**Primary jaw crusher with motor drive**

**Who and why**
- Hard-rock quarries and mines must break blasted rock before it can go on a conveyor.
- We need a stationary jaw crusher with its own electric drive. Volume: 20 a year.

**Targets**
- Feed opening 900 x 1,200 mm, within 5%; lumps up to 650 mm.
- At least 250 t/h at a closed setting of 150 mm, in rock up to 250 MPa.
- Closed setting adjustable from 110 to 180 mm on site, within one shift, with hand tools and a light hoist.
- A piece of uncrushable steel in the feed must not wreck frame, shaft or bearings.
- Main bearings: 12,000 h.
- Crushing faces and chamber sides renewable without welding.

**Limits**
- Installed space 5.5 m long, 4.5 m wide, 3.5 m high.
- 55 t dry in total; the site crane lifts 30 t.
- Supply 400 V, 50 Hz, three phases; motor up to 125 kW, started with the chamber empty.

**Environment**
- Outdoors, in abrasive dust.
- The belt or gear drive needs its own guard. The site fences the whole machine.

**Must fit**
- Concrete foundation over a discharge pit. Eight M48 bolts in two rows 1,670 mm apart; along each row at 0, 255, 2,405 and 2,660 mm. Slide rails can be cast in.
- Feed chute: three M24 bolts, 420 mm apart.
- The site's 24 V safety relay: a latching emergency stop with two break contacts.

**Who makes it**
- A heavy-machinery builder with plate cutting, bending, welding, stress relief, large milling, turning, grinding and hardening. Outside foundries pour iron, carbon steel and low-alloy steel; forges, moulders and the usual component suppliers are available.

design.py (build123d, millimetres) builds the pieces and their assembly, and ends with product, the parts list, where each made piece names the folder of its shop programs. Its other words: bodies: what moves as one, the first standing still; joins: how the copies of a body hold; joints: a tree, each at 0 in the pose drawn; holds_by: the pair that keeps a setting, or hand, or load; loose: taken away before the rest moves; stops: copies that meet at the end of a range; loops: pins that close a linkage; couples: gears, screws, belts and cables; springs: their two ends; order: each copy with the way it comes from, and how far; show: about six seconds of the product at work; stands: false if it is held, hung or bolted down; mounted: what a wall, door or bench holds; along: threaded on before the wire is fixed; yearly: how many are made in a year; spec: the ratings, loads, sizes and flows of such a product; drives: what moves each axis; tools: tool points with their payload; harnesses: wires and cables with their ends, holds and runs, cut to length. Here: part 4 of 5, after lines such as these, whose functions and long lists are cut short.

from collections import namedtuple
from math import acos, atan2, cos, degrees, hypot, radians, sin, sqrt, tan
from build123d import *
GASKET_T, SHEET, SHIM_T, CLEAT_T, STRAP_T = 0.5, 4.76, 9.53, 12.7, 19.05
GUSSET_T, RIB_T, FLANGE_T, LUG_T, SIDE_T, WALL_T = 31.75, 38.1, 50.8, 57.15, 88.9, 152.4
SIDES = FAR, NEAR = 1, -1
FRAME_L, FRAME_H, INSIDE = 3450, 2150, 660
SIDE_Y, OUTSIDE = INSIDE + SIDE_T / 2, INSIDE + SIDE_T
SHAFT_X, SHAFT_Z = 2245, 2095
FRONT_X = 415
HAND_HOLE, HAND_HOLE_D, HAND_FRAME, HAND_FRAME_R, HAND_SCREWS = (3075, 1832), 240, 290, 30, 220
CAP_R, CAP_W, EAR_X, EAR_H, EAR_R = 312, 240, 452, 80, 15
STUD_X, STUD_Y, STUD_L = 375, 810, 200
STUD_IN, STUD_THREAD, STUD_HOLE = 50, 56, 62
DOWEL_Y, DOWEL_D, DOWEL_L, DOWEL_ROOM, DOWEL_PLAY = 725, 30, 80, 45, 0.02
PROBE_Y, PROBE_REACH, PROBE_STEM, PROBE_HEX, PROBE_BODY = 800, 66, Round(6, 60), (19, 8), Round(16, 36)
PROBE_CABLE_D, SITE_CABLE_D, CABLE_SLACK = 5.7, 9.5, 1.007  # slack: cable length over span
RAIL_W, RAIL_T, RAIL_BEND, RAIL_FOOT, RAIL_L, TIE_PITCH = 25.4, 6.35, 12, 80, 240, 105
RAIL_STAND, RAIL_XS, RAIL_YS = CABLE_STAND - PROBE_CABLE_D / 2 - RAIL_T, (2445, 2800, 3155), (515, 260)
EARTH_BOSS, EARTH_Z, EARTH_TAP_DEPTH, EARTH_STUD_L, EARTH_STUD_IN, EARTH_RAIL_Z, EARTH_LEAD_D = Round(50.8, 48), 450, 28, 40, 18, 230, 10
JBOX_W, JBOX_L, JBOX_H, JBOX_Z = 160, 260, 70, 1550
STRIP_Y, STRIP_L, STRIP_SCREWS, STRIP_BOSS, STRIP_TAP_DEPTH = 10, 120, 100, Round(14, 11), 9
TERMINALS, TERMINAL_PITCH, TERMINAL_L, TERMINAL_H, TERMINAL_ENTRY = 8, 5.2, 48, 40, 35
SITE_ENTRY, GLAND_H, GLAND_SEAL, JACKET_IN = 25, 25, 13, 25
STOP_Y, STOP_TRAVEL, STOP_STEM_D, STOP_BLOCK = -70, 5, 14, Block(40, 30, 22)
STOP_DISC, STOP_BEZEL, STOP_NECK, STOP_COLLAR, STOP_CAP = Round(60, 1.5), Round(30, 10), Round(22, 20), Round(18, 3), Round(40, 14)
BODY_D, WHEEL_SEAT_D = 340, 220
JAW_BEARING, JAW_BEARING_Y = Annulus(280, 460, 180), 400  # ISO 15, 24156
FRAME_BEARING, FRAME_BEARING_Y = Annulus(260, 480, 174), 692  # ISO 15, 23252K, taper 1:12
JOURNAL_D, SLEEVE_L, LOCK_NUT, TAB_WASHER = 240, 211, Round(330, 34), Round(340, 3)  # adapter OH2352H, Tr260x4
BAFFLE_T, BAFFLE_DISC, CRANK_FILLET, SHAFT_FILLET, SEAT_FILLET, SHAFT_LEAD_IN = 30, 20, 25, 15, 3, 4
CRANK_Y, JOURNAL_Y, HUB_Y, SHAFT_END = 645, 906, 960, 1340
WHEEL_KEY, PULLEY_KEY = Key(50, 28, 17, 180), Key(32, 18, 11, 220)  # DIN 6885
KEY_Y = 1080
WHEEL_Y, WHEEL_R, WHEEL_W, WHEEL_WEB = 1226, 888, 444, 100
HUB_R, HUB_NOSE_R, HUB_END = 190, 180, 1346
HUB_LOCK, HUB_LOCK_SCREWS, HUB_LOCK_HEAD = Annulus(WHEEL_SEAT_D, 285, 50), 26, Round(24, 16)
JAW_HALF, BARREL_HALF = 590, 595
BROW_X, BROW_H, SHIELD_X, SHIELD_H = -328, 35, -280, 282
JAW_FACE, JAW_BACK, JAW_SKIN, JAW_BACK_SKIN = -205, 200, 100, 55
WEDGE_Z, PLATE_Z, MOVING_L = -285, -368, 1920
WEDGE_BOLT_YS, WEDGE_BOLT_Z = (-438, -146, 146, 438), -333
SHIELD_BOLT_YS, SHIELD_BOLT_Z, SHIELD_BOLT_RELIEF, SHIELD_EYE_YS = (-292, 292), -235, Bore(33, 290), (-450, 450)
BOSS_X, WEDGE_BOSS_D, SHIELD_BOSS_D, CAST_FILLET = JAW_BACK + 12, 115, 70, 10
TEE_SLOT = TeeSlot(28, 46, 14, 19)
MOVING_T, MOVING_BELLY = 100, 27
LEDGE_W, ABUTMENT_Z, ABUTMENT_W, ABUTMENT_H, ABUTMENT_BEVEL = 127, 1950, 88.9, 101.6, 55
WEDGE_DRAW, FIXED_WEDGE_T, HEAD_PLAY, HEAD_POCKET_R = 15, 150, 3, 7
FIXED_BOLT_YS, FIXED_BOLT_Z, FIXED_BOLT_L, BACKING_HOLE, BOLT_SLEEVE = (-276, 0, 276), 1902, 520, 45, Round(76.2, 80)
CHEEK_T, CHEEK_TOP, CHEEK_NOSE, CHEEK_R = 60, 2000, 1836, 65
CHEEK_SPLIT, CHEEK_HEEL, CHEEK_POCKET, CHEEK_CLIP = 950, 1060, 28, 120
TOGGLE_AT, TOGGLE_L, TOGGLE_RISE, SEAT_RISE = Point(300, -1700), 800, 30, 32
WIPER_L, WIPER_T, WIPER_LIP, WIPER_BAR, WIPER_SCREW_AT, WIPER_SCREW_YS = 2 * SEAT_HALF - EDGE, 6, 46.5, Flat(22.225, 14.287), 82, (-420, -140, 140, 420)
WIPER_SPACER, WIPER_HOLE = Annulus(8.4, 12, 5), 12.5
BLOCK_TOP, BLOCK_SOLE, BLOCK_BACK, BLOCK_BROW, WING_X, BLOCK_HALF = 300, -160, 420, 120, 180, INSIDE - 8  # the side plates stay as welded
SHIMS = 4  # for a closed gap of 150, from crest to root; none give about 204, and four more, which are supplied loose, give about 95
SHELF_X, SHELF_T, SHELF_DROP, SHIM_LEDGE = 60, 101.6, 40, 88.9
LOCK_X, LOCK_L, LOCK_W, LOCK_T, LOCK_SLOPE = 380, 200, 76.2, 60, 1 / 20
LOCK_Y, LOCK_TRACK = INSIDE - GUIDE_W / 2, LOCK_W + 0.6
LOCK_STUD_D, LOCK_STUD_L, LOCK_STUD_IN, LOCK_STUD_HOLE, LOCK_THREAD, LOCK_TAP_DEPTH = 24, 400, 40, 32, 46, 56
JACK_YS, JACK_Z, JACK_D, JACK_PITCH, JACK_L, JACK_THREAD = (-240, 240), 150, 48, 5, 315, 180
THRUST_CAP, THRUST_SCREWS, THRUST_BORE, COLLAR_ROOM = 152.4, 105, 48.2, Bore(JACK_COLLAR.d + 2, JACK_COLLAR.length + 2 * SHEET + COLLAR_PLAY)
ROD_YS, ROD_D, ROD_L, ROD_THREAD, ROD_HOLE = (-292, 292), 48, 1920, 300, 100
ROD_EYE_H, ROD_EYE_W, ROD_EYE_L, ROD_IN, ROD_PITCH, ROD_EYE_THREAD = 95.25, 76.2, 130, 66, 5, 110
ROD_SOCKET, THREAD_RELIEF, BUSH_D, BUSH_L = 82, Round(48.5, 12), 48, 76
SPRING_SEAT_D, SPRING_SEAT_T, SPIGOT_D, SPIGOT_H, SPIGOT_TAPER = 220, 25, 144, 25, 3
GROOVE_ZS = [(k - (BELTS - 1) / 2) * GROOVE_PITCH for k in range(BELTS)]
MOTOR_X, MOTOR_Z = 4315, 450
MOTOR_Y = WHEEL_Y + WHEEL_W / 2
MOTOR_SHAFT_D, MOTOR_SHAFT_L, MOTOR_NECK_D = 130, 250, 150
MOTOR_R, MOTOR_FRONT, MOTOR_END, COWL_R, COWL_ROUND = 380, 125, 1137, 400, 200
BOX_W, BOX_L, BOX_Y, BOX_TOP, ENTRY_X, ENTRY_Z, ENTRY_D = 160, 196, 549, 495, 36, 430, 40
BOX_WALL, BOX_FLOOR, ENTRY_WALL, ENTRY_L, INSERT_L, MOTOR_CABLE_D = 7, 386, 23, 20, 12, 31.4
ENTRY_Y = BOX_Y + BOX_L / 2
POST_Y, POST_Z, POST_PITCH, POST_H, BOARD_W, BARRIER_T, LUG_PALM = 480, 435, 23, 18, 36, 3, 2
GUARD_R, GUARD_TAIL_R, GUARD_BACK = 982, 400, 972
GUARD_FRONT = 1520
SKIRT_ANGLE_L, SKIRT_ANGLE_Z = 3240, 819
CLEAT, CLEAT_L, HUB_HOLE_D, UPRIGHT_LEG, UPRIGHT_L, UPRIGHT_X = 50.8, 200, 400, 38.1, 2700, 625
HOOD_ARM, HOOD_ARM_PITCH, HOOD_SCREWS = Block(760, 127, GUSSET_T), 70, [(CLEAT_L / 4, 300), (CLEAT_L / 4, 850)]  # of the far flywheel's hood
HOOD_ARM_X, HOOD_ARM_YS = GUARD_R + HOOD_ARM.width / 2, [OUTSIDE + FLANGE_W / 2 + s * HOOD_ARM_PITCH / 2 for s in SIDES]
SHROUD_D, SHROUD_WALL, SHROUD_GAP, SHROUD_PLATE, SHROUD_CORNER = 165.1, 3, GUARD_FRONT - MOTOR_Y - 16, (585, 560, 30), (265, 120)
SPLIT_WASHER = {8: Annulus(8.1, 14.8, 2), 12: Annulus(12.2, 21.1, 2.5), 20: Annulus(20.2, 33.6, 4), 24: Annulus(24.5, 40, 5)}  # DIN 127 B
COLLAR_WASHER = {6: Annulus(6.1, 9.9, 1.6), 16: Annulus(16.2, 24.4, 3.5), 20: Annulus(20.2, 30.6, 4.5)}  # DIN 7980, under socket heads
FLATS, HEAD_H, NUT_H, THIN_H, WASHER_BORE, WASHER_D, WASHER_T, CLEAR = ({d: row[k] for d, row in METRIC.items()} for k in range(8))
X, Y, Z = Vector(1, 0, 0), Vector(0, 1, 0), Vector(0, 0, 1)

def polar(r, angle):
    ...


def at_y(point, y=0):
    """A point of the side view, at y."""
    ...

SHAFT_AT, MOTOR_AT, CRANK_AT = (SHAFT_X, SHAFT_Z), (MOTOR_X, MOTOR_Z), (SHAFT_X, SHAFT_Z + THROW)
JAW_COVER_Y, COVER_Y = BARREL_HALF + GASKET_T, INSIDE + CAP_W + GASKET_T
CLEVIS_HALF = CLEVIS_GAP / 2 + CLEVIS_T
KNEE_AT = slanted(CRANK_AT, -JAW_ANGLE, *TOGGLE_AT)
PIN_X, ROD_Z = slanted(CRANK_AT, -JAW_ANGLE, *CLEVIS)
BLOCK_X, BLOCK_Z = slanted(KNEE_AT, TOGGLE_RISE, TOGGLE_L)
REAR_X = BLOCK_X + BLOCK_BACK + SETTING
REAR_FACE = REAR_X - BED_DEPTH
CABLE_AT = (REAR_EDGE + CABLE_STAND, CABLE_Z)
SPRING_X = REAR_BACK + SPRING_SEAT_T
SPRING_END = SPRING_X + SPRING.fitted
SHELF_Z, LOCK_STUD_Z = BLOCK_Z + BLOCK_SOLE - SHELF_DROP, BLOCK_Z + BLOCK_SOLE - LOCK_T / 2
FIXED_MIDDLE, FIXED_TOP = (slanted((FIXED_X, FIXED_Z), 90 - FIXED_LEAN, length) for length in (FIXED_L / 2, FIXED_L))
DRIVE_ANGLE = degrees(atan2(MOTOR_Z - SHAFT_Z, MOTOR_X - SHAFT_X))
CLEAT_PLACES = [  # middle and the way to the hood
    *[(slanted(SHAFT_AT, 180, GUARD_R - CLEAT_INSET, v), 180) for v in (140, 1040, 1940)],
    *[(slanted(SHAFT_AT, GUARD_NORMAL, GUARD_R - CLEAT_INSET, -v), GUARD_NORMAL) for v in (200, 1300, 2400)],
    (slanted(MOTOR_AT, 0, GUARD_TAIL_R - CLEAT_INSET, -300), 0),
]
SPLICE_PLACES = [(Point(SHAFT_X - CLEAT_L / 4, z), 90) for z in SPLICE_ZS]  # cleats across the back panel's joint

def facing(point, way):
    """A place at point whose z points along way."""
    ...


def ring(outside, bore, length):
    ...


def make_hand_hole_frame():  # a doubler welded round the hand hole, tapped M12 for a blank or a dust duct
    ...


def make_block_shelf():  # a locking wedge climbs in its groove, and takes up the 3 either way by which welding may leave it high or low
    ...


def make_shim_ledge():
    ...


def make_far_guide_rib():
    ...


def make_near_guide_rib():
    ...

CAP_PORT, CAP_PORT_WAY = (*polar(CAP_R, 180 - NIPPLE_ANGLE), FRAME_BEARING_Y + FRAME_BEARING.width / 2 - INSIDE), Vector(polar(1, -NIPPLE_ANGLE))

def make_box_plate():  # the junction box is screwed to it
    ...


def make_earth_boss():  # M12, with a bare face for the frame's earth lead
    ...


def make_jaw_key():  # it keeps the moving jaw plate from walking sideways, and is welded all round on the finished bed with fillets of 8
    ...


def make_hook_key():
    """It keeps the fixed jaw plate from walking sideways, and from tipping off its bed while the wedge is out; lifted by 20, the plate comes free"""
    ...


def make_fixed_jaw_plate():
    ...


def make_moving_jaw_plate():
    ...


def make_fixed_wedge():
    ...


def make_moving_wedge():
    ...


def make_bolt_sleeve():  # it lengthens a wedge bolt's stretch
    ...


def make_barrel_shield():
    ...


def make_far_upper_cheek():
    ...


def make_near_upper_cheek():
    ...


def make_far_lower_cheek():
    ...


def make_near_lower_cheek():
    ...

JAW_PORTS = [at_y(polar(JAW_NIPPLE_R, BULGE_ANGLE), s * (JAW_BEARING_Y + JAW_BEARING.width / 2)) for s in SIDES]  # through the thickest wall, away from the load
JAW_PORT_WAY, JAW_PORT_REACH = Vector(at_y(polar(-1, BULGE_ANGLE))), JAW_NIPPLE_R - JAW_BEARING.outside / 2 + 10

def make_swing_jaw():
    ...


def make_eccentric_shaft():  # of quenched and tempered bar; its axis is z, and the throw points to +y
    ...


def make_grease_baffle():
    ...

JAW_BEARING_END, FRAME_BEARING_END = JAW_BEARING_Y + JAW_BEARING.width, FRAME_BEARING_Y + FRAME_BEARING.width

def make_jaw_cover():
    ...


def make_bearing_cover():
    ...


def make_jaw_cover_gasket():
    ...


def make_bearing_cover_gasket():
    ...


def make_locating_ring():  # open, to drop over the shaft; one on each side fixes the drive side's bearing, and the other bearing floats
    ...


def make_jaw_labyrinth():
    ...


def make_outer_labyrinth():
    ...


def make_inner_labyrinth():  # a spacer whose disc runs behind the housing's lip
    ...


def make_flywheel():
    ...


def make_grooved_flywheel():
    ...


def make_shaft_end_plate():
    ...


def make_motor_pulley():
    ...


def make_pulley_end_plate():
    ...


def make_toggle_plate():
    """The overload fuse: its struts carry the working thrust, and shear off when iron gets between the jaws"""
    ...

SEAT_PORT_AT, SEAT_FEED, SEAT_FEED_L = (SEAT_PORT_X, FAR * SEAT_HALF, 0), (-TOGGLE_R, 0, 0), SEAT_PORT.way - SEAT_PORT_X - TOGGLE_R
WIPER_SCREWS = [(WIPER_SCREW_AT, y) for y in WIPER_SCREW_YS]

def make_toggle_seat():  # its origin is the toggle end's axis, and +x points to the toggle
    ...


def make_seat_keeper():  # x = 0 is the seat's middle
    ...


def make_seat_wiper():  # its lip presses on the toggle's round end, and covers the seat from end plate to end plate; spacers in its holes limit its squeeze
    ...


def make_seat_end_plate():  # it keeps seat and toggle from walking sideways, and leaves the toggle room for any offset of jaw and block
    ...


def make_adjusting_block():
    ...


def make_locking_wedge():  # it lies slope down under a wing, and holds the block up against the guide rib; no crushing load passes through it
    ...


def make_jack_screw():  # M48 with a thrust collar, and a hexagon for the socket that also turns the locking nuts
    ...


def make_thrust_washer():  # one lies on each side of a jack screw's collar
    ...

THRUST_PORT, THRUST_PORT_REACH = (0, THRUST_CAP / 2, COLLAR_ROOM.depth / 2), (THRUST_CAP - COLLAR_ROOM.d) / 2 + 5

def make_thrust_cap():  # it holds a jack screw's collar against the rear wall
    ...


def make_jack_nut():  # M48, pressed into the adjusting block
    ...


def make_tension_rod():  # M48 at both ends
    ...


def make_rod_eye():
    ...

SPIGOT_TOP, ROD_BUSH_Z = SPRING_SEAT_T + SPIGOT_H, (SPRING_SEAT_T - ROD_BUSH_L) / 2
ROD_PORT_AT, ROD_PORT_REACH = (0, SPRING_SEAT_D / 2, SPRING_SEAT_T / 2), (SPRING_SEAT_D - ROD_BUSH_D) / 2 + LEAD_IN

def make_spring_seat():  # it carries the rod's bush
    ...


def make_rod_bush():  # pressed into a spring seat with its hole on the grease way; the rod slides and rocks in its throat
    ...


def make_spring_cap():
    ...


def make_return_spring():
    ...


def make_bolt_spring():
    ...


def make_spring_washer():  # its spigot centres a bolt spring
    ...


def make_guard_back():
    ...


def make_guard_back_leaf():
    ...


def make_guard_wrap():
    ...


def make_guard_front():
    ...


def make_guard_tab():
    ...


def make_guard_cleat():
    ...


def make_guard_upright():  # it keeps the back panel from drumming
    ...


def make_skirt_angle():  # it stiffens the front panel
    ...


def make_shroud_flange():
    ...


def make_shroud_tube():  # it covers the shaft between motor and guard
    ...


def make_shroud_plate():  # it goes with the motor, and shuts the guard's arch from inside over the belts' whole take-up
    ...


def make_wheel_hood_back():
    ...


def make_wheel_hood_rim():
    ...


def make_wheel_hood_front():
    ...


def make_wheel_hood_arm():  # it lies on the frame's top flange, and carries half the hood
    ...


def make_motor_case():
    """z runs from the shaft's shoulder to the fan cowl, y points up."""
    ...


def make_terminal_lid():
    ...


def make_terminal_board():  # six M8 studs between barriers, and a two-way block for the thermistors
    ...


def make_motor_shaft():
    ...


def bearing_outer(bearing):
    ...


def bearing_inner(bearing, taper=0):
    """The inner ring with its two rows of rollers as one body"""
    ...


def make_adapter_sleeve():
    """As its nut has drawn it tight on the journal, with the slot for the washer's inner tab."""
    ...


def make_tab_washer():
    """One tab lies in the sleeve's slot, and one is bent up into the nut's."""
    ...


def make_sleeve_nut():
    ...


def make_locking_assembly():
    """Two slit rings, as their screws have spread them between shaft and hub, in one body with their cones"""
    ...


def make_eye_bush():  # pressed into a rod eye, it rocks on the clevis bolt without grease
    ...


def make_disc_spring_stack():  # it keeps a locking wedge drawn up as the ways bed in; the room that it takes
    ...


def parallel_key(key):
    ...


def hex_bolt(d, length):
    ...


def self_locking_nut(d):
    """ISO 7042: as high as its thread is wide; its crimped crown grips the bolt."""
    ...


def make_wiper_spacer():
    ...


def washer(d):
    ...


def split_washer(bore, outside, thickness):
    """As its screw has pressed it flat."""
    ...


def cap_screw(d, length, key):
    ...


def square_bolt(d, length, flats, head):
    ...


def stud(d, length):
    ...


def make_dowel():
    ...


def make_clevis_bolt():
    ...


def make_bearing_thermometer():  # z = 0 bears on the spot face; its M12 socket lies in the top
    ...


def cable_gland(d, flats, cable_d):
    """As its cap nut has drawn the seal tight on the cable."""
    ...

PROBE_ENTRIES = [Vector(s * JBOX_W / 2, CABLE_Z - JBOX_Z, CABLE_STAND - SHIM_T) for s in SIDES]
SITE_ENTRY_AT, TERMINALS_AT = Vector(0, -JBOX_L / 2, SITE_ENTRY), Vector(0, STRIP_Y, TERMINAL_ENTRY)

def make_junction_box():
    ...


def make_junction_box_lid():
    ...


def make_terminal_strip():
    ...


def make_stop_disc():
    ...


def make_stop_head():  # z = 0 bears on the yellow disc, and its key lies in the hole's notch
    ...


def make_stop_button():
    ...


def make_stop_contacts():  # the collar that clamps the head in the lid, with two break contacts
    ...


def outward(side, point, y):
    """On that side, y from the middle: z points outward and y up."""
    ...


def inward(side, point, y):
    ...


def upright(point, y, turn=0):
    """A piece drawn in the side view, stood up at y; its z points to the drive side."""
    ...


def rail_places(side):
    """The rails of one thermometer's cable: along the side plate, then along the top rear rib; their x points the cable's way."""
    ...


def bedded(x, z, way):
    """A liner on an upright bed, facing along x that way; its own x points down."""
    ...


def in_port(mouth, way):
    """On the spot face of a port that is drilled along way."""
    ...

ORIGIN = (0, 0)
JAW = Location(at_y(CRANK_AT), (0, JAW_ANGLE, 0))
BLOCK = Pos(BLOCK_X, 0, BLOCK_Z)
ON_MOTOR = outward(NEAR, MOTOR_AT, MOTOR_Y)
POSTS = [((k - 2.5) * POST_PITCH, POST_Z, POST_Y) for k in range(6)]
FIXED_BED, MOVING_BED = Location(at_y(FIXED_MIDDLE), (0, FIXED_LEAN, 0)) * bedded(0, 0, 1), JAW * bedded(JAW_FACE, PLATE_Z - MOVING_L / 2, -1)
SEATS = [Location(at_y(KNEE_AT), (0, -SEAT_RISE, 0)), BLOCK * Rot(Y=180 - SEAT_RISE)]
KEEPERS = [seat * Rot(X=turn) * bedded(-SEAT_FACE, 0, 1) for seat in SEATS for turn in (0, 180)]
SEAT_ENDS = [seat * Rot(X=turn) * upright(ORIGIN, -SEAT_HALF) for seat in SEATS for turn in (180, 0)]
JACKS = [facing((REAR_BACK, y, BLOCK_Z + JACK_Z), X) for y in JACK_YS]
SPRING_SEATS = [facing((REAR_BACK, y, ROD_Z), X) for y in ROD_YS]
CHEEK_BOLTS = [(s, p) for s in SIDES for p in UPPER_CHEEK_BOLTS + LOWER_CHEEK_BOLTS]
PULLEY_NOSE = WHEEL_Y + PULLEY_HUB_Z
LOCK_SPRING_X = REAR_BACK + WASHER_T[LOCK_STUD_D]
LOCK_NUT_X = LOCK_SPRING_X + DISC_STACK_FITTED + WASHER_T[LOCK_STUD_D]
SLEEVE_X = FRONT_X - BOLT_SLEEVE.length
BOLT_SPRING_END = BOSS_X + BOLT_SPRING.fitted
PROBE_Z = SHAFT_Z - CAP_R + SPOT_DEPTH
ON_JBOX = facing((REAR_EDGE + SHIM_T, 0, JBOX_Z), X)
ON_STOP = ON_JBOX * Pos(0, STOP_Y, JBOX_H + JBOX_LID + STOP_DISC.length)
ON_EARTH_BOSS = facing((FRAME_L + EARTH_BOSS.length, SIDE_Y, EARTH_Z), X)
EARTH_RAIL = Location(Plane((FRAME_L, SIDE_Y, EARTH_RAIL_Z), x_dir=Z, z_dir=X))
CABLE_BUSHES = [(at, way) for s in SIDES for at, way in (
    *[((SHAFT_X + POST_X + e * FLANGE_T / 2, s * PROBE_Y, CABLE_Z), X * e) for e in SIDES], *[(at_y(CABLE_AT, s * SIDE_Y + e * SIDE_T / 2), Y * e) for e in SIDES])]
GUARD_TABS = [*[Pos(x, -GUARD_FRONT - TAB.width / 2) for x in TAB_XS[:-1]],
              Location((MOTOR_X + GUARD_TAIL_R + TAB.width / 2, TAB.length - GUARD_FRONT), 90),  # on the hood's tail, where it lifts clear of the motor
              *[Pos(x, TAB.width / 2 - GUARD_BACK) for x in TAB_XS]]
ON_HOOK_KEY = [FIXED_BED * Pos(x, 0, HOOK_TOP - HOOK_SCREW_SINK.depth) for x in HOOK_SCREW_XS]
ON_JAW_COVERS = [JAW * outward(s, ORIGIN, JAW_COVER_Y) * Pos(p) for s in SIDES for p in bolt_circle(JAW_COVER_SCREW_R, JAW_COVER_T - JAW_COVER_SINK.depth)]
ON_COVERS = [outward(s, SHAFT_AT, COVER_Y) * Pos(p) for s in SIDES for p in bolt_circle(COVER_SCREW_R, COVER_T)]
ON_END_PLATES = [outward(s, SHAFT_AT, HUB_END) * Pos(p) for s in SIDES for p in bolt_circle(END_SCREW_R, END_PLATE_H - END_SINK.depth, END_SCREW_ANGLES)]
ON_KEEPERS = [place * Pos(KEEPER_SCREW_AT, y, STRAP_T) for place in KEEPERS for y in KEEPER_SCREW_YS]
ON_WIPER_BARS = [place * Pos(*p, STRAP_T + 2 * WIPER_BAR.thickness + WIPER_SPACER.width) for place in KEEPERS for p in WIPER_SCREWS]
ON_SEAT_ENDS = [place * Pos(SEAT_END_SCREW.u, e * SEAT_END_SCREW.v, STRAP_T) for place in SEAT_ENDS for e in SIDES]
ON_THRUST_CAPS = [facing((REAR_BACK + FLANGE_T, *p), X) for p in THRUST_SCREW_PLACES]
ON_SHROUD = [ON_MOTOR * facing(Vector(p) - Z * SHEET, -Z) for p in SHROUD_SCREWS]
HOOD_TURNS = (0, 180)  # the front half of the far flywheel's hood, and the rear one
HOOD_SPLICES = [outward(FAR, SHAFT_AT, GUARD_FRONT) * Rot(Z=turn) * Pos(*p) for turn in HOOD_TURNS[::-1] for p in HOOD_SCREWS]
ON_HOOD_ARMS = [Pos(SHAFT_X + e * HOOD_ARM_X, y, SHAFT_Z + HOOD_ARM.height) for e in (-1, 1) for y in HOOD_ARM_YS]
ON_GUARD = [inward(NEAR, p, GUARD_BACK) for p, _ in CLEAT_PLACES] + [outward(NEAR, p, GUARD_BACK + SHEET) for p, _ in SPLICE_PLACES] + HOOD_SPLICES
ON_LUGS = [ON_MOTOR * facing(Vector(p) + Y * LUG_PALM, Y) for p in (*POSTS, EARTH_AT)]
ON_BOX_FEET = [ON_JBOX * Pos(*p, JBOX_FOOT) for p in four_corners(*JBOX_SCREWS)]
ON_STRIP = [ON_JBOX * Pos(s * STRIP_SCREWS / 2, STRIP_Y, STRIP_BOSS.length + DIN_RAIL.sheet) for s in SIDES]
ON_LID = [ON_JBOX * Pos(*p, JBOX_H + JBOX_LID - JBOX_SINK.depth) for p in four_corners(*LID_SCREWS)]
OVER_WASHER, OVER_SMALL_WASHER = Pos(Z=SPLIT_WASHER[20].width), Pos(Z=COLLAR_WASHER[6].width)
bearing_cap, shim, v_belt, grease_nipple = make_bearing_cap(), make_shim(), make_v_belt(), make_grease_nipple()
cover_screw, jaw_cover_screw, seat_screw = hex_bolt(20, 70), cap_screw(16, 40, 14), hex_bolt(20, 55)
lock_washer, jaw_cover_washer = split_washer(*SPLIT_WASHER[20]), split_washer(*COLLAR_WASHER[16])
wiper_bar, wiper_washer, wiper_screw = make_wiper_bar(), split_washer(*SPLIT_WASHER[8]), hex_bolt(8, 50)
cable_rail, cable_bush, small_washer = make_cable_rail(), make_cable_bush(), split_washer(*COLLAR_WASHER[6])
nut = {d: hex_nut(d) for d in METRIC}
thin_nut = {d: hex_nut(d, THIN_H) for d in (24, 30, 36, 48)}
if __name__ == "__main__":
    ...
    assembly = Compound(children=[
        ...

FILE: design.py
        *[BLOCK * Pos(Y=s * LOCK_Y) * make_block_shelf() for s in SIDES],  # Block shelf
        Pos(REAR_FACE - SHIM_LEDGE, 0, SHELF_Z - FLANGE_T) * make_shim_ledge(),  # Shim ledge-1
        BLOCK * Pos(Y=LOCK_Y) * make_far_guide_rib(),  # Far guide rib-1
        BLOCK * Pos(Y=-LOCK_Y) * make_near_guide_rib(),  # Near guide rib-1
        *[inward(s, HAND_HOLE, INSIDE) * make_hand_hole_frame() for s in SIDES],  # Hand hole frame

        *[facing((SHAFT_X, s * PROBE_Y, PROBE_Z), -Z) * make_bearing_thermometer() for s in SIDES],  # Bearing thermometer
        *[place * cable_rail for place in (*rail_places(FAR), *rail_places(NEAR), EARTH_RAIL)],  # Cable rail
        *[facing(at, way) * cable_bush for at, way in CABLE_BUSHES],  # Cable bush
        ON_JBOX * Pos(Z=-SHIM_T) * make_box_plate(),  # Box plate-1
        ON_JBOX * make_junction_box(),  # Junction box-1
        *[place * small_washer for place in ON_BOX_FEET],  # Box lock washer
        *[place * OVER_SMALL_WASHER * cap_screw(6, 20, 5) for place in ON_BOX_FEET],  # Box screw
        ON_JBOX * Pos(0, STRIP_Y, STRIP_BOSS.length) * make_terminal_strip(),  # Terminal strip-1
        *[place * small_washer for place in ON_STRIP],  # Strip lock washer
        *[place * OVER_SMALL_WASHER * cap_screw(6, 10, 5) for place in ON_STRIP],  # Strip screw
        *[ON_JBOX * facing(at, X * s) * cable_gland(16, 19, PROBE_CABLE_D) for at, s in zip(PROBE_ENTRIES, SIDES)],  # Side gland
        ON_JBOX * facing(SITE_ENTRY_AT, -Y) * cable_gland(20, 24, SITE_CABLE_D),  # Bottom gland-1
        ON_JBOX * Pos(Z=JBOX_H) * make_junction_box_lid(),  # Junction box lid-1
        *[place * small_washer for place in ON_LID],  # Lid lock washer
        *[place * OVER_SMALL_WASHER * cap_screw(6, 25, 5) for place in ON_LID],  # Lid screw
        ON_STOP * Pos(Z=-STOP_DISC.length) * make_stop_disc(),  # Stop disc-1
        ON_STOP * make_stop_head(),  # Stop head-1
        ON_STOP * make_stop_button(),  # Stop button-1
        ON_STOP * make_stop_contacts(),  # Stop contacts-1
        ON_EARTH_BOSS * make_earth_boss(),  # Earth boss-1
        ON_EARTH_BOSS * Pos(Z=EARTH_STUD_L - EARTH_STUD_IN) * stud(12, EARTH_STUD_L),  # Earth stud-1
        ON_EARTH_BOSS * Pos(Z=LUG_PALM) * split_washer(*SPLIT_WASHER[12]),  # Earth lock washer-1
        ON_EARTH_BOSS * Pos(Z=LUG_PALM + SPLIT_WASHER[12].width) * nut[12],  # Earth nut-1

        FIXED_BED * make_hook_key(),  # Hook key-1
        *[place * split_washer(*COLLAR_WASHER[16]) for place in ON_HOOK_KEY],  # Hook key lock washer
        *[place * Pos(Z=COLLAR_WASHER[16].width) * cap_screw(16, 50, 14) for place in ON_HOOK_KEY],  # Hook key screw
        FIXED_BED * make_fixed_jaw_plate(),  # Fixed jaw plate-1
        bedded(FIXED_TOP.u, ABUTMENT_Z, 1) * make_fixed_wedge(),  # Fixed wedge-1
        *[facing((FIXED_TOP.u + FIXED_WEDGE_T - HEAD_H[36], y, FIXED_BOLT_Z), X) * square_bolt(36, FIXED_BOLT_L, FLATS[36], HEAD_H[36]) for y in FIXED_BOLT_YS],  # Fixed wedge bolt
        *[facing((FRONT_X, y, FIXED_BOLT_Z), -X) * make_bolt_sleeve() for y in FIXED_BOLT_YS],  # Bolt sleeve
        *[facing((SLEEVE_X, y, FIXED_BOLT_Z), -X) * self_locking_nut(36) for y in FIXED_BOLT_YS],  # Fixed wedge nut
        inward(FAR, ORIGIN, INSIDE) * make_far_upper_cheek(),  # Far upper cheek-1
        inward(FAR, ORIGIN, INSIDE) * make_far_lower_cheek(),  # Far lower cheek-1
        inward(NEAR, ORIGIN, INSIDE) * make_near_upper_cheek(),  # Near upper cheek-1
        inward(NEAR, ORIGIN, INSIDE) * make_near_lower_cheek(),  # Near lower cheek-1
        *[inward(s, p, INSIDE - CHEEK_T + CHEEK_POCKET) * square_bolt(30, 160, FLATS[30], HEAD_H[30]) for s, p in CHEEK_BOLTS],  # Cheek bolt
        *[outward(s, p, OUTSIDE) * washer(30) for s, p in CHEEK_BOLTS],  # Cheek washer
        *[outward(s, p, OUTSIDE + WASHER_T[30]) * self_locking_nut(30) for s, p in CHEEK_BOLTS],  # Cheek nut

        JAW * make_swing_jaw(),  # Swing jaw-1
        MOVING_BED * make_jaw_key(),  # Jaw key-1
        MOVING_BED * make_moving_jaw_plate(),  # Moving jaw plate-1
        JAW * bedded(JAW_FACE, WEDGE_Z, -1) * make_moving_wedge(),  # Moving wedge-1
        *[JAW * facing((JAW_FACE - MOVING_T + HEAD_H[36], y, WEDGE_BOLT_Z), -X) * square_bolt(36, 680, FLATS[36], HEAD_H[36]) for y in WEDGE_BOLT_YS],  # Moving wedge bolt
        *[JAW * facing((BOSS_X, y, WEDGE_BOLT_Z), X) * make_bolt_spring() for y in WEDGE_BOLT_YS],  # Bolt spring
        *[JAW * facing((BOLT_SPRING_END, y, WEDGE_BOLT_Z), X) * make_spring_washer() for y in WEDGE_BOLT_YS],  # Spring washer
        *[JAW * facing((BOLT_SPRING_END + CLEAT_T, y, WEDGE_BOLT_Z), X) * nut[36] for y in WEDGE_BOLT_YS],  # Moving wedge nut
        *[JAW * facing((BOLT_SPRING_END + CLEAT_T + NUT_H[36], y, WEDGE_BOLT_Z), X) * thin_nut[36] for y in WEDGE_BOLT_YS],  # Moving wedge lock nut
        JAW * bedded(SHIELD_X, 0, -1) * make_barrel_shield(),  # Barrel shield-1
        *[JAW * facing((SHIELD_X - TEE_SLOT.lip, y, SHIELD_BOLT_Z), -X) * square_bolt(24, 560, 44, 18) for y in SHIELD_BOLT_YS],  # Shield bolt
        *[JAW * facing((BOSS_X, y, SHIELD_BOLT_Z), X) * washer(24) for y in SHIELD_BOLT_YS],  # Shield washer
        *[JAW * facing((BOSS_X + WASHER_T[24], y, SHIELD_BOLT_Z), X) * nut[24] for y in SHIELD_BOLT_YS],  # Shield nut
        *[JAW * facing((BOSS_X + WASHER_T[24] + NUT_H[24], y, SHIELD_BOLT_Z), X) * thin_nut[24] for y in SHIELD_BOLT_YS],  # Shield lock nut
        *[JAW * in_port(mouth, JAW_PORT_WAY) * grease_nipple for mouth in JAW_PORTS],  # Grease nipple

        upright(SHAFT_AT, 0) * make_eccentric_shaft(),  # Eccentric shaft-1
        *[outward(s, CRANK_AT, JAW_BEARING_Y - BAFFLE_T) * make_grease_baffle() for s in SIDES],  # Grease baffle
        *[outward(s, CRANK_AT, JAW_BEARING_Y) * bearing_inner(JAW_BEARING) for s in SIDES],  # Jaw bearing inner
        *[outward(s, CRANK_AT, JAW_BEARING_Y) * bearing_outer(JAW_BEARING) for s in SIDES],  # Jaw bearing outer
        *[JAW * outward(s, ORIGIN, BARREL_HALF) * make_jaw_cover_gasket() for s in SIDES],  # Jaw cover gasket
        *[JAW * outward(s, ORIGIN, JAW_COVER_Y) * make_jaw_cover() for s in SIDES],  # Jaw cover
        *[place * jaw_cover_washer for place in ON_JAW_COVERS],  # Jaw cover lock washer
        *[place * Pos(Z=COLLAR_WASHER[16].width) * jaw_cover_screw for place in ON_JAW_COVERS],  # Jaw cover screw
        *[outward(s, CRANK_AT, JAW_BEARING_END) * make_jaw_labyrinth() for s in SIDES],  # Jaw labyrinth
        *[outward(s, SHAFT_AT, CRANK_Y) * make_inner_labyrinth() for s in SIDES],  # Inner labyrinth
        *[outward(s, SHAFT_AT, FRAME_BEARING_Y) * make_adapter_sleeve() for s in SIDES],  # Adapter sleeve
        *[outward(s, SHAFT_AT, FRAME_BEARING_Y) * bearing_inner(FRAME_BEARING, 1 / 12) for s in SIDES],  # Frame bearing inner
        *[outward(s, SHAFT_AT, FRAME_BEARING_Y) * bearing_outer(FRAME_BEARING) for s in SIDES],  # Frame bearing outer
        *[outward(s, SHAFT_AT, FRAME_BEARING_END) * make_tab_washer() for s in SIDES],  # Tab washer
        *[outward(s, SHAFT_AT, FRAME_BEARING_END + TAB_WASHER.length) * make_sleeve_nut() for s in SIDES],  # Sleeve nut
        *[outward(s, SHAFT_AT, JOURNAL_Y) * make_outer_labyrinth() for s in SIDES],  # Outer labyrinth
        *[outward(s, SHAFT_AT, INSIDE) * bearing_cap for s in SIDES],  # Bearing cap
        *[outward(s, SHAFT_AT, INSIDE) * in_port(CAP_PORT, CAP_PORT_WAY) * grease_nipple for s in SIDES],  # Grease nipple
        *[Pos(SHAFT_X + e * STUD_X, s * DOWEL_Y, SHAFT_Z - DOWEL_L / 2) * make_dowel() for s in SIDES for e in SIDES],  # Dowel
        *[Pos(SHAFT_X + e * STUD_X, s * STUD_Y, SHAFT_Z - STUD_IN + STUD_L) * stud(30, STUD_L) for s in SIDES for e in SIDES],  # Cap stud
        *[Pos(SHAFT_X + e * STUD_X, s * STUD_Y, SHAFT_Z + EAR_H) * nut[30] for s in SIDES for e in SIDES],  # Cap nut
        *[Pos(SHAFT_X + e * STUD_X, s * STUD_Y, SHAFT_Z + EAR_H + NUT_H[30]) * thin_nut[30] for s in SIDES for e in SIDES],  # Cap lock nut
        *[outward(NEAR, SHAFT_AT, y) * make_locating_ring() for y in (FRAME_BEARING_END, FRAME_BEARING_Y - SHEET)],  # Locating ring
        *[outward(s, SHAFT_AT, INSIDE + CAP_W) * make_bearing_cover_gasket() for s in SIDES],  # Bearing cover gasket
        *[outward(s, SHAFT_AT, COVER_Y) * make_bearing_cover() for s in SIDES],  # Bearing cover
        *[place * lock_washer for place in ON_COVERS],  # Bearing cover lock washer
        *[place * OVER_WASHER * cover_screw for place in ON_COVERS],  # Bearing cover screw

        outward(FAR, SHAFT_AT, WHEEL_Y) * make_flywheel(),  # Flywheel-1
        outward(NEAR, SHAFT_AT, WHEEL_Y) * make_grooved_flywheel(),  # Grooved flywheel-1
        *[Pos(SHAFT_X, s * KEY_Y, SHAFT_Z + WHEEL_SEAT_D / 2 - WHEEL_KEY.depth) * parallel_key(WHEEL_KEY) for s in SIDES],  # Wheel key
        *[outward(s, SHAFT_AT, WHEEL_Y - HUB_LOCK.width / 2) * make_locking_assembly() for s in SIDES],  # Locking assembly
        *[outward(s, SHAFT_AT, HUB_END) * make_shaft_end_plate() for s in SIDES],  # Shaft end plate
        *[place * split_washer(*COLLAR_WASHER[20]) for place in ON_END_PLATES],  # Shaft end lock washer
        *[place * Pos(Z=COLLAR_WASHER[20].width) * cap_screw(20, 70, 17) for place in ON_END_PLATES],  # Shaft end screw

        Location(at_y(KNEE_AT), (0, -TOGGLE_RISE, 0)) * make_toggle_plate(),  # Toggle plate-1
        *[place * make_toggle_seat() for place in SEATS],  # Toggle seat
        *[place * make_seat_keeper() for place in KEEPERS],  # Seat keeper
        *[place * lock_washer for place in ON_KEEPERS],  # Keeper lock washer
        *[place * OVER_WASHER * seat_screw for place in ON_KEEPERS],  # Keeper screw
        *[place * Pos(Z=STRAP_T + z) * wiper_bar for z in (0, WIPER_BAR.thickness + WIPER_SPACER.width) for place in KEEPERS],  # Wiper bar
        *[place * Pos(Z=STRAP_T + WIPER_BAR.thickness) * make_seat_wiper() for place in KEEPERS],  # Seat wiper
        *[place * Pos(*p, STRAP_T + WIPER_BAR.thickness) * make_wiper_spacer() for place in KEEPERS for p in WIPER_SCREWS],  # Wiper spacer
        *[place * wiper_washer for place in ON_WIPER_BARS],  # Wiper lock washer
        *[place * Pos(Z=SPLIT_WASHER[8].width) * wiper_screw for place in ON_WIPER_BARS],  # Wiper screw
        *[place * facing(SEAT_PORT_AT, Y) * grease_nipple for place in SEATS],  # Seat nipple
        *[place * make_seat_end_plate() for place in SEAT_ENDS],  # Seat end plate
        *[place * lock_washer for place in ON_SEAT_ENDS],  # Seat end lock washer
        *[place * OVER_WASHER * seat_screw for place in ON_SEAT_ENDS],  # Seat end screw
        BLOCK * make_adjusting_block(),  # Adjusting block-1
        *[facing((REAR_X - (k + 1) * SHIM_T, 0, SHELF_Z), X) * shim for k in range(SHIMS)],  # Shim
        *[BLOCK * Location((LOCK_X, s * LOCK_Y, BLOCK_SOLE), (180, 0, 0)) * make_locking_wedge() for s in SIDES],  # Locking wedge
        *[facing((BLOCK_X + LOCK_X - LOCK_STUD_IN, s * LOCK_Y, LOCK_STUD_Z), -X) * stud(LOCK_STUD_D, LOCK_STUD_L) for s in SIDES],  # Locking stud
        *[facing((BLOCK_X + LOCK_X, s * LOCK_Y, LOCK_STUD_Z), X) * thin_nut[LOCK_STUD_D] for s in SIDES],  # Wedge lock nut
        *[facing((x, s * LOCK_Y, LOCK_STUD_Z), -X) * washer(LOCK_STUD_D) for x in (LOCK_SPRING_X, LOCK_NUT_X) for s in SIDES],  # Locking washer
        *[facing((LOCK_SPRING_X, s * LOCK_Y, LOCK_STUD_Z), X) * make_disc_spring_stack() for s in SIDES],  # Disc spring stack
        *[facing((LOCK_NUT_X, s * LOCK_Y, LOCK_STUD_Z), X) * nut[LOCK_STUD_D] for s in SIDES],  # Locking nut
        *[facing((LOCK_NUT_X + NUT_H[LOCK_STUD_D], s * LOCK_Y, LOCK_STUD_Z), X) * thin_nut[LOCK_STUD_D] for s in SIDES],  # Stud lock nut
        *[BLOCK * facing((BLOCK_BACK, y, JACK_Z), -X) * make_jack_nut() for y in JACK_YS],  # Jack nut
        *[place * Pos(Z=SHEET) * make_jack_screw() for place in JACKS],  # Jack screw
        *[place * Pos(Z=z) * make_thrust_washer() for z in (0, COLLAR_ROOM.depth - SHEET) for place in JACKS],  # Thrust washer
        *[place * make_thrust_cap() for place in JACKS],  # Thrust cap
        *[place * in_port(THRUST_PORT, -Y) * grease_nipple for place in JACKS],  # Jack nipple
        *[place * lock_washer for place in ON_THRUST_CAPS],  # Thrust cap lock washer
        *[place * OVER_WASHER * hex_bolt(20, 80) for place in ON_THRUST_CAPS],  # Thrust cap screw
        *[Pos(PIN_X, y, ROD_Z) * make_rod_eye() for y in ROD_YS],  # Rod eye
        *[facing((PIN_X, y - BUSH_L / 2, ROD_Z), Y) * make_eye_bush() for y in ROD_YS],  # Eye bush
        *[facing((PIN_X + ROD_EYE_L - ROD_IN, y, ROD_Z), -X) * make_tension_rod() for y in ROD_YS],  # Tension rod
        *[facing((PIN_X + ROD_EYE_L, y, ROD_Z), X) * thin_nut[48] for y in ROD_YS],  # Eye lock nut
        *[facing((PIN_X, y - CLEVIS_HALF, ROD_Z), -Y) * make_clevis_bolt() for y in ROD_YS],  # Clevis bolt
        *[facing((PIN_X, y + CLEVIS_HALF, ROD_Z), Y) * nut[36] for y in ROD_YS],  # Clevis nut
        *[facing((PIN_X, y + CLEVIS_HALF + NUT_H[36], ROD_Z), Y) * thin_nut[36] for y in ROD_YS],  # Clevis lock nut
        *[place * make_spring_seat() for place in SPRING_SEATS],  # Spring seat
        *[place * Pos(Z=ROD_BUSH_Z) * make_rod_bush() for place in SPRING_SEATS],  # Rod bush
        *[place * in_port(ROD_PORT_AT, -Y) * grease_nipple for place in SPRING_SEATS],  # Rod nipple
        *[facing((SPRING_X, y, ROD_Z), X) * make_return_spring() for y in ROD_YS],  # Return spring
        *[facing((SPRING_END, y, ROD_Z), X) * make_spring_cap() for y in ROD_YS],  # Spring cap
        *[facing((SPRING_END + SPRING_SEAT_T, y, ROD_Z), X) * nut[48] for y in ROD_YS],  # Spring nut
        *[facing((SPRING_END + SPRING_SEAT_T + NUT_H[48], y, ROD_Z), X) * thin_nut[48] for y in ROD_YS],  # Spring lock nut

        ON_MOTOR * make_motor_case(),  # Motor case-1
        ON_MOTOR * make_motor_shaft(),  # Motor shaft-1
        ON_MOTOR * make_terminal_board(),  # Terminal board-1
        ON_MOTOR * make_terminal_lid(),  # Terminal lid-1
        *[place * split_washer(*SPLIT_WASHER[8]) for place in ON_LUGS],  # Terminal lock washer
        *[place * Pos(Z=SPLIT_WASHER[8].width) * nut[8] for place in ON_LUGS],  # Terminal nut
        *[ON_MOTOR * Pos(s * ENTRY_X, ENTRY_Z, ENTRY_Y - ENTRY_L) * ring(ENTRY_D, MOTOR_CABLE_D, INSERT_L) for s in (-1, 1)],  # Cable gland
        ON_MOTOR * Pos(Z=SHROUD_GAP) * make_shroud_plate(),  # Shroud plate-1
        ON_MOTOR * Pos(Z=SHROUD_GAP + SHEET) * make_shroud_tube(),  # Shroud tube-1
        ON_MOTOR * Pos(Z=MOTOR_FRONT - SHEET) * make_shroud_flange(),  # Shroud flange-1
        *[place * split_washer(*SPLIT_WASHER[12]) for place in ON_SHROUD],  # Shroud lock washer
        *[place * Pos(Z=SPLIT_WASHER[12].width) * hex_bolt(12, 25) for place in ON_SHROUD],  # Shroud screw
        Pos(MOTOR_X, MOTOR_SHAFT_L / 2 - MOTOR_Y, MOTOR_Z + MOTOR_SHAFT_D / 2 - PULLEY_KEY.depth) * parallel_key(PULLEY_KEY),  # Pulley key-1
        outward(NEAR, MOTOR_AT, WHEEL_Y) * make_motor_pulley(),  # Motor pulley-1
        inward(NEAR, MOTOR_AT, PULLEY_NOSE) * make_pulley_end_plate(),  # Pulley end plate-1
        inward(NEAR, MOTOR_AT, PULLEY_NOSE - STRAP_T) * split_washer(*SPLIT_WASHER[24]),  # Pulley lock washer-1

        inward(NEAR, MOTOR_AT, PULLEY_NOSE - STRAP_T - SPLIT_WASHER[24].width) * hex_bolt(24, 65),  # Pulley screw-1
        *[upright(SHAFT_AT, z - WHEEL_Y, DRIVE_ANGLE) * v_belt for z in GROOVE_ZS],  # V belt

        upright(ORIGIN, -GUARD_BACK) * make_guard_back(),  # Guard back-1
        upright(ORIGIN, -GUARD_BACK) * make_guard_back_leaf(),  # Guard back leaf-1
        *[Location((SHAFT_X + e * UPRIGHT_X, -GUARD_BACK, 0), (0, 0, 45 - 45 * e)) * make_guard_upright() for e in SIDES],  # Guard upright
        upright(ORIGIN, -GUARD_BACK - SHEET) * make_guard_wrap(),  # Guard wrap-1
        upright(ORIGIN, SHEET - GUARD_FRONT) * make_guard_front(),  # Guard front-1
        facing((SHAFT_X - GUARD_R + SHEET + SKIRT_ANGLE_L, SHEET - GUARD_FRONT, SKIRT_ANGLE_Z), -X) * make_skirt_angle(),  # Skirt angle-1
        *[place * make_guard_tab() for place in GUARD_TABS],  # Guard tab
        *[upright(p, -GUARD_BACK - SHEET, turn) * make_guard_cleat() for p, turn in CLEAT_PLACES],  # Guard cleat
        *[upright(p, CLEAT_T - GUARD_BACK, turn) * make_guard_cleat() for p, turn in SPLICE_PLACES],  # Guard cleat
        *[place * split_washer(*SPLIT_WASHER[12]) for place in ON_GUARD],  # Guard lock washer
        *[place * Pos(Z=SPLIT_WASHER[12].width) * hex_bolt(12, 20) for place in ON_GUARD],  # Guard screw
        *[outward(FAR, SHAFT_AT, GUARD_BACK) * Rot(Z=turn) * make_wheel_hood_back() for turn in HOOD_TURNS],  # Wheel hood back
        *[outward(FAR, SHAFT_AT, GUARD_BACK + SHEET) * Rot(Z=turn) * make_wheel_hood_rim() for turn in HOOD_TURNS],  # Wheel hood rim
        *[outward(FAR, SHAFT_AT, GUARD_FRONT - SHEET) * Rot(Z=turn) * make_wheel_hood_front() for turn in HOOD_TURNS],  # Wheel hood front
        *[Location((SHAFT_X + e * HOOD_ARM_X, GUARD_FRONT - HOOD_ARM.length, SHAFT_Z), (0, 0, 90)) * make_wheel_hood_arm() for e in (-1, 1)],  # Wheel hood arm
        *[place * Location((0, 0, -SHEET - CLEAT_T), (0, 0, 90)) * make_guard_cleat() for place in HOOD_SPLICES],  # Guard cleat
        *[place * lock_washer for place in ON_HOOD_ARMS],  # Wheel hood lock washer
        *[place * OVER_WASHER * cover_screw for place in ON_HOOD_ARMS],  # Wheel hood screw
    ])


def copies(name, count, first=1):
    return [f"{name}-{k}" for k in range(first, first + count)]


def batch(name, count, k):
    """The k-th set of count copies."""
    return copies(name, count, count * (k - 1) + 1)


def made(material, finish, *names, **more):
    return {name: {"folder": name.lower().replace(" ", "_"), "material": material, "finish": finish, **more} for name in names}


def bought(what, *names, **more):
    return {name: {"bought": what, **more} for name in names}


def thread(male, d, pitch, start, end):
    return {"male": male, "d": d, "pitch": pitch, "from": start, "to": end}


def post_thread(at):
    return thread(True, 8, 1.25, at, Vector(at) + Y * POST_H)


def in_box(x, y, z):
    """A point of the motor, in the machine's frame."""
    return (ON_MOTOR * Pos(x, y, z)).position


def motor_feed(k, side, kind, end, branch, others):
    """A sheathed cable from the starter, gripped and sealed by gland k: three cores go to their studs, and the others to one more terminal."""
    x, gland, jacket, tails = side * ENTRY_X, ENTRY_L - INSERT_L / 2, ENTRY_WALL + 5, 134  # depths in the box, and a free length
    links = [(f"{phase}{k}", f"studs.{phase}", LEAD_MM2, colour, LEAD_AMPS) for phase, colour in zip("UVW", ("brown", "black", "grey"))] + others
    return {
        "name": f"Motor feed {k}", "after": f"Cable gland-{k}",
        "ends": {"starter": {"by": "open", "at": in_box(x, ENTRY_Z, ENTRY_Y), "out": Y},
                 "jacket": {"by": "strip", "at": in_box(x, ENTRY_Z, ENTRY_Y - jacket), "along": Y},
                 "studs": {"on": "Terminal board-1", "by": "ring M8", "at": in_box(*POSTS[3 * k - 2]), "out": -Y, "row": Z,
                           "pins": {phase: in_box(*p) for phase, p in zip("UVW", POSTS[3 * k - 3:])}},
                 "branch": end},
        "holds": {"gland": {"by": f"Cable gland-{k}", "at": in_box(x, ENTRY_Z, ENTRY_Y - gland), "along": Y}},
        "runs": [["starter", gland, "gland", jacket - gland, "jacket", tails, "studs"], ["jacket", branch, "branch"]],
        "cables": [{"kind": kind, "d": MOTOR_CABLE_D, "from": "starter", "to": "jacket",
                    "cores": [[net, str(n), str(n), f"{colour} {size} mm2", amps] for n, (net, _, size, colour, amps) in enumerate(links, 1)]}],
        "wires": [[net, f"jacket.{n}", to, f"{size} mm2 {colour} silicone", amps] for n, (net, to, size, colour, amps) in enumerate(links, 1)],
    }


def in_jbox(point):
    """A point of the junction box, in the machine's frame."""
    return (ON_JBOX * Pos(point)).position


def terminal_row(middle, way):
    """Terminals about x = middle, entered from above (1) or below (-1)."""
    return {"on": "Terminal strip-1", "by": "ferrule", "at": in_jbox(TERMINALS_AT + Vector(middle, way * TERMINAL_L / 2)), "out": Z * way, "row": -Y, "pitch": TERMINAL_PITCH}


def rail_ties(rail, place, cable_d):
    return [{"tie": rail, "at": (place * Pos(n * TIE_PITCH, 0, RAIL_STAND + RAIL_T + cable_d / 2)).position, "along": place.x_axis.direction} for n in (-1, 0, 1)]


def rtd_nets(k):
    return [f"RTD{k}{wire}" for wire in "ABCD"]


def thermometer_lead(k, side):
    """From a bearing thermometer along its rails, through the saddle post and the side plate, to four terminals of the junction box."""
    ties = [tie for rail, place in zip(batch("Cable rail", RAILS, k), rail_places(side)) for tie in rail_ties(rail, place, PROBE_CABLE_D)]
    entry, cores = in_jbox(PROBE_ENTRIES[k - 1]), list(enumerate(zip(rtd_nets(k), ("brown", "white", "blue", "black")), 1))
    drop, corner, lead_in, tails = 148, 280, 63, 72  # free lengths
    run = ["probe", drop, "tie1"]
    for n, (last, tie) in enumerate(zip(ties, ties[1:]), 2):
        straight = last["along"] == tie["along"]
        run += [round((tie["at"] - last["at"]).length * CABLE_SLACK, 1)] if straight else [corner, at_y(CABLE_AT, side * OUTSIDE), at_y(CABLE_AT, side * INSIDE)]
        run.append(f"tie{n}")
    return {
        "name": f"Thermometer lead {k}", "after": f"Side gland-{k}",
        "ends": {"probe": {"on": f"Bearing thermometer-{k}", "by": "M12 4", "at": (SHAFT_X, side * PROBE_Y, PROBE_Z - PROBE_BODY.length), "out": -Z},
                 "jacket": {"by": "strip", "at": entry - Y * side * JACKET_IN, "along": Y * -side},
                 "terminals": terminal_row(side * 2 * TERMINAL_PITCH, 1)},
        "holds": {**{f"tie{n}": tie for n, tie in enumerate(ties, 1)}, "gland": {"by": f"Side gland-{k}", "at": entry + Y * side * GLAND_SEAL, "along": Y * -side}},
        "runs": [[*run, lead_in, "gland", GLAND_SEAL + JACKET_IN, "jacket", tails, "terminals"]],
        "cables": [{"kind": "4x0.34 screened cable", "d": PROBE_CABLE_D, "from": "probe", "to": "jacket",
                    "cores": [[net, str(pin), str(pin), colour, RTD_AMPS] for pin, (net, colour) in cores]}],
        "wires": [[net, f"jacket.{pin}", f"terminals.{pin}", f"0.34 mm2 {colour}", RTD_AMPS] for pin, (net, colour) in cores],
    }


def control_cable():
    """From the starter cabinet through the junction box's bottom: eight cores to the terminals, and two pairs to the stop button's contacts."""
    entry, contacts = in_jbox(SITE_ENTRY_AT), ON_STOP.position - X * (STOP_NECK.length + STOP_BLOCK.height / 2)
    links = [(net, f"terminals.{n}", RTD_AMPS) for n, net in enumerate(rtd_nets(1) + rtd_nets(2), 1)]
    links += [(f"STOP{n}{end.upper()}", f"{end}.{n}", STOP_AMPS) for n in (1, 2) for end in ("in", "out")]
    cores = list(enumerate(zip(links, ("white", "brown", "green", "yellow", "grey", "pink", "blue", "red", "black", "violet", "grey-pink", "red-blue")), 1))
    tails, lid_tails = 92, 140  # free lengths; the lid is wired while it is held off
    return {
        "name": "Control cable", "after": "Bottom gland-1",
        "ends": {"cabinet": {"by": "open", "at": entry - Z * 2 * GLAND_H, "out": Z}, "jacket": {"by": "strip", "at": entry + Z * JACKET_IN, "along": Z},
                 "terminals": terminal_row(0, -1),
                 **{end: {"on": "Stop contacts-1", "by": "ferrule", "at": contacts + Y * s * STOP_BLOCK.length / 2, "out": Y * s, "row": Z, "pitch": 20}
                    for end, s in zip(("in", "out"), SIDES)}},
        "holds": {"gland": {"by": "Bottom gland-1", "at": entry - Z * GLAND_SEAL, "along": Z}},
        "runs": [["cabinet", 2 * GLAND_H - GLAND_SEAL, "gland", GLAND_SEAL + JACKET_IN, "jacket", tails, "terminals"],
                 ["jacket", lid_tails, "in"], ["jacket", lid_tails, "out"]],
        "cables": [{"kind": "12x0.5 screened cable", "d": SITE_CABLE_D, "from": "cabinet", "to": "jacket",
                    "cores": [[net, str(n), str(n), colour, amps] for n, ((net, _, amps), colour) in cores]}],
        "wires": [[net, f"jacket.{n}", end, f"0.5 mm2 {colour}", amps] for n, ((net, end, amps), colour) in cores],
    }


def frame_earth():
    """From the site's earth bar up its rail to the frame's stud."""
    holds = {f"tie{n}": tie for n, tie in enumerate(rail_ties(EARTH_RAIL_COPY, EARTH_RAIL, EARTH_LEAD_D), 1)}
    span = round(TIE_PITCH * CABLE_SLACK, 1)
    return {
        "name": "Frame earth", "after": "Earth stud-1",
        "ends": {"site": {"by": "open", "at": holds["tie1"]["at"] - Z * TIE_PITCH, "out": Z},
                 "stud": {"on": "Earth stud-1", "by": "ring M12", "at": ON_EARTH_BOSS.position, "out": -Z, "row": X}},
        "holds": holds,
        "runs": [["site", *[step for tie in holds for step in (span, tie)], span, "stud"]],
        "wires": [["PE", "site.1", "stud.1", "35 mm2 green-yellow flex"]],
    }


def square_head(name, d, pitch, length, threaded, finish):
    return bought(f"square-head bolt M{d}x{length} 10.9", name, material="steel", finish=finish, threads=[thread(True, d, pitch, Z * (threaded - length), Z * -length)])


def self_locking(name, d, pitch, finish):
    return bought(f"all-metal self-locking nut ISO 7042 M{d}, class 10", name, material="steel", finish=finish, threads=[thread(False, d, pitch, Z * 0, Z * d)])


def joined(how, host, *guests):
    return [[guest, host, how] for guest in guests]


def put(names, way=None, travel=None, **more):
    return {"put": [names] if isinstance(names, str) else names, **({"from": way, "travel": travel} if travel else {}), **more}


def hinge(name, on, moves, at, axis=Y, **more):
    return {"name": name, "type": "hinge", "on": on, "moves": moves, "at": at, "axis": axis, **more}


def saddle_posts(k):
    return [f"Saddle post-{k}", f"Rear saddle post-{k}"]


def seat_set(k):
    counts = {"Toggle seat": 1, "Seat nipple": 1, "Seat keeper": 2, "Keeper lock washer": 6, "Keeper screw": 6, "Seat end plate": 2, "Seat end lock washer": 4, "Seat end screw": 4}
    return [c for name, count in counts.items() for c in batch(name, count, k)]


def seat_steps(k, way):
    steps = [put(f"Toggle seat-{k}", way, 300), put(batch("Seat keeper", 2, k), way, 200), *[put(batch(name, 6, k), way, 200) for name in ("Keeper lock washer", "Keeper screw")]]
    steps.append(put(f"Seat nipple-{k}", Y, 200))
    for end, s in enumerate(SIDES, 2 * k - 1):
        steps += [put(batch(name, count, end), Y * s, 200) for name, count in (("Seat end plate", 1), ("Seat end lock washer", 2), ("Seat end screw", 2))]
    return steps


def wiper_layers(n):
    """What lies on seat keeper n, from the keeper outward."""
    return [[f"Wiper bar-{n}"], [f"Seat wiper-{n}"], batch("Wiper spacer", 4, n), [f"Wiper bar-{n + 4}"], batch("Wiper lock washer", 4, n), batch("Wiper screw", 4, n)]


def wiper_set(k):
    return [c for n in (2 * k - 1, 2 * k) for layer in wiper_layers(n) for c in layer]


def wiper_steps():
    """The lower wipers come up from the discharge pit, and the upper ones down behind the jaw."""
    below, above = [Z * -1000], [Z * 300, (X + Z) * 600, Z * 1600]
    return [put(layer, path=[TOGGLE_WAY * way * 60, at_y(polar(way * 340, TOGGLE_RISE)), *out])
            for n, (way, out) in enumerate(((1, below), (1, above), (-1, above), (-1, below)), 1) for layer in wiper_layers(n)]


BOTH = list(enumerate(SIDES, 1))
RAILS = len(RAIL_XS) + len(RAIL_YS)
EARTH_RAIL_COPY = f"Cable rail-{2 * RAILS + 1}"
GUIDE_RIBS, WHEELS = ["Far guide rib-1", "Near guide rib-1"], ["Flywheel-1", "Grooved flywheel-1"]
SPLICES = copies("Guard cleat", len(SPLICE_PLACES), len(CLEAT_PLACES) + 1)
HOOD_FIRST = len(CLEAT_PLACES + SPLICE_PLACES) + 1
HOOD_CLEATS = [copies("Guard cleat", len(HOOD_SCREWS), HOOD_FIRST + k * len(HOOD_SCREWS)) for k in (0, 1)]  # on each half of the far flywheel's hood, for the other half's screws
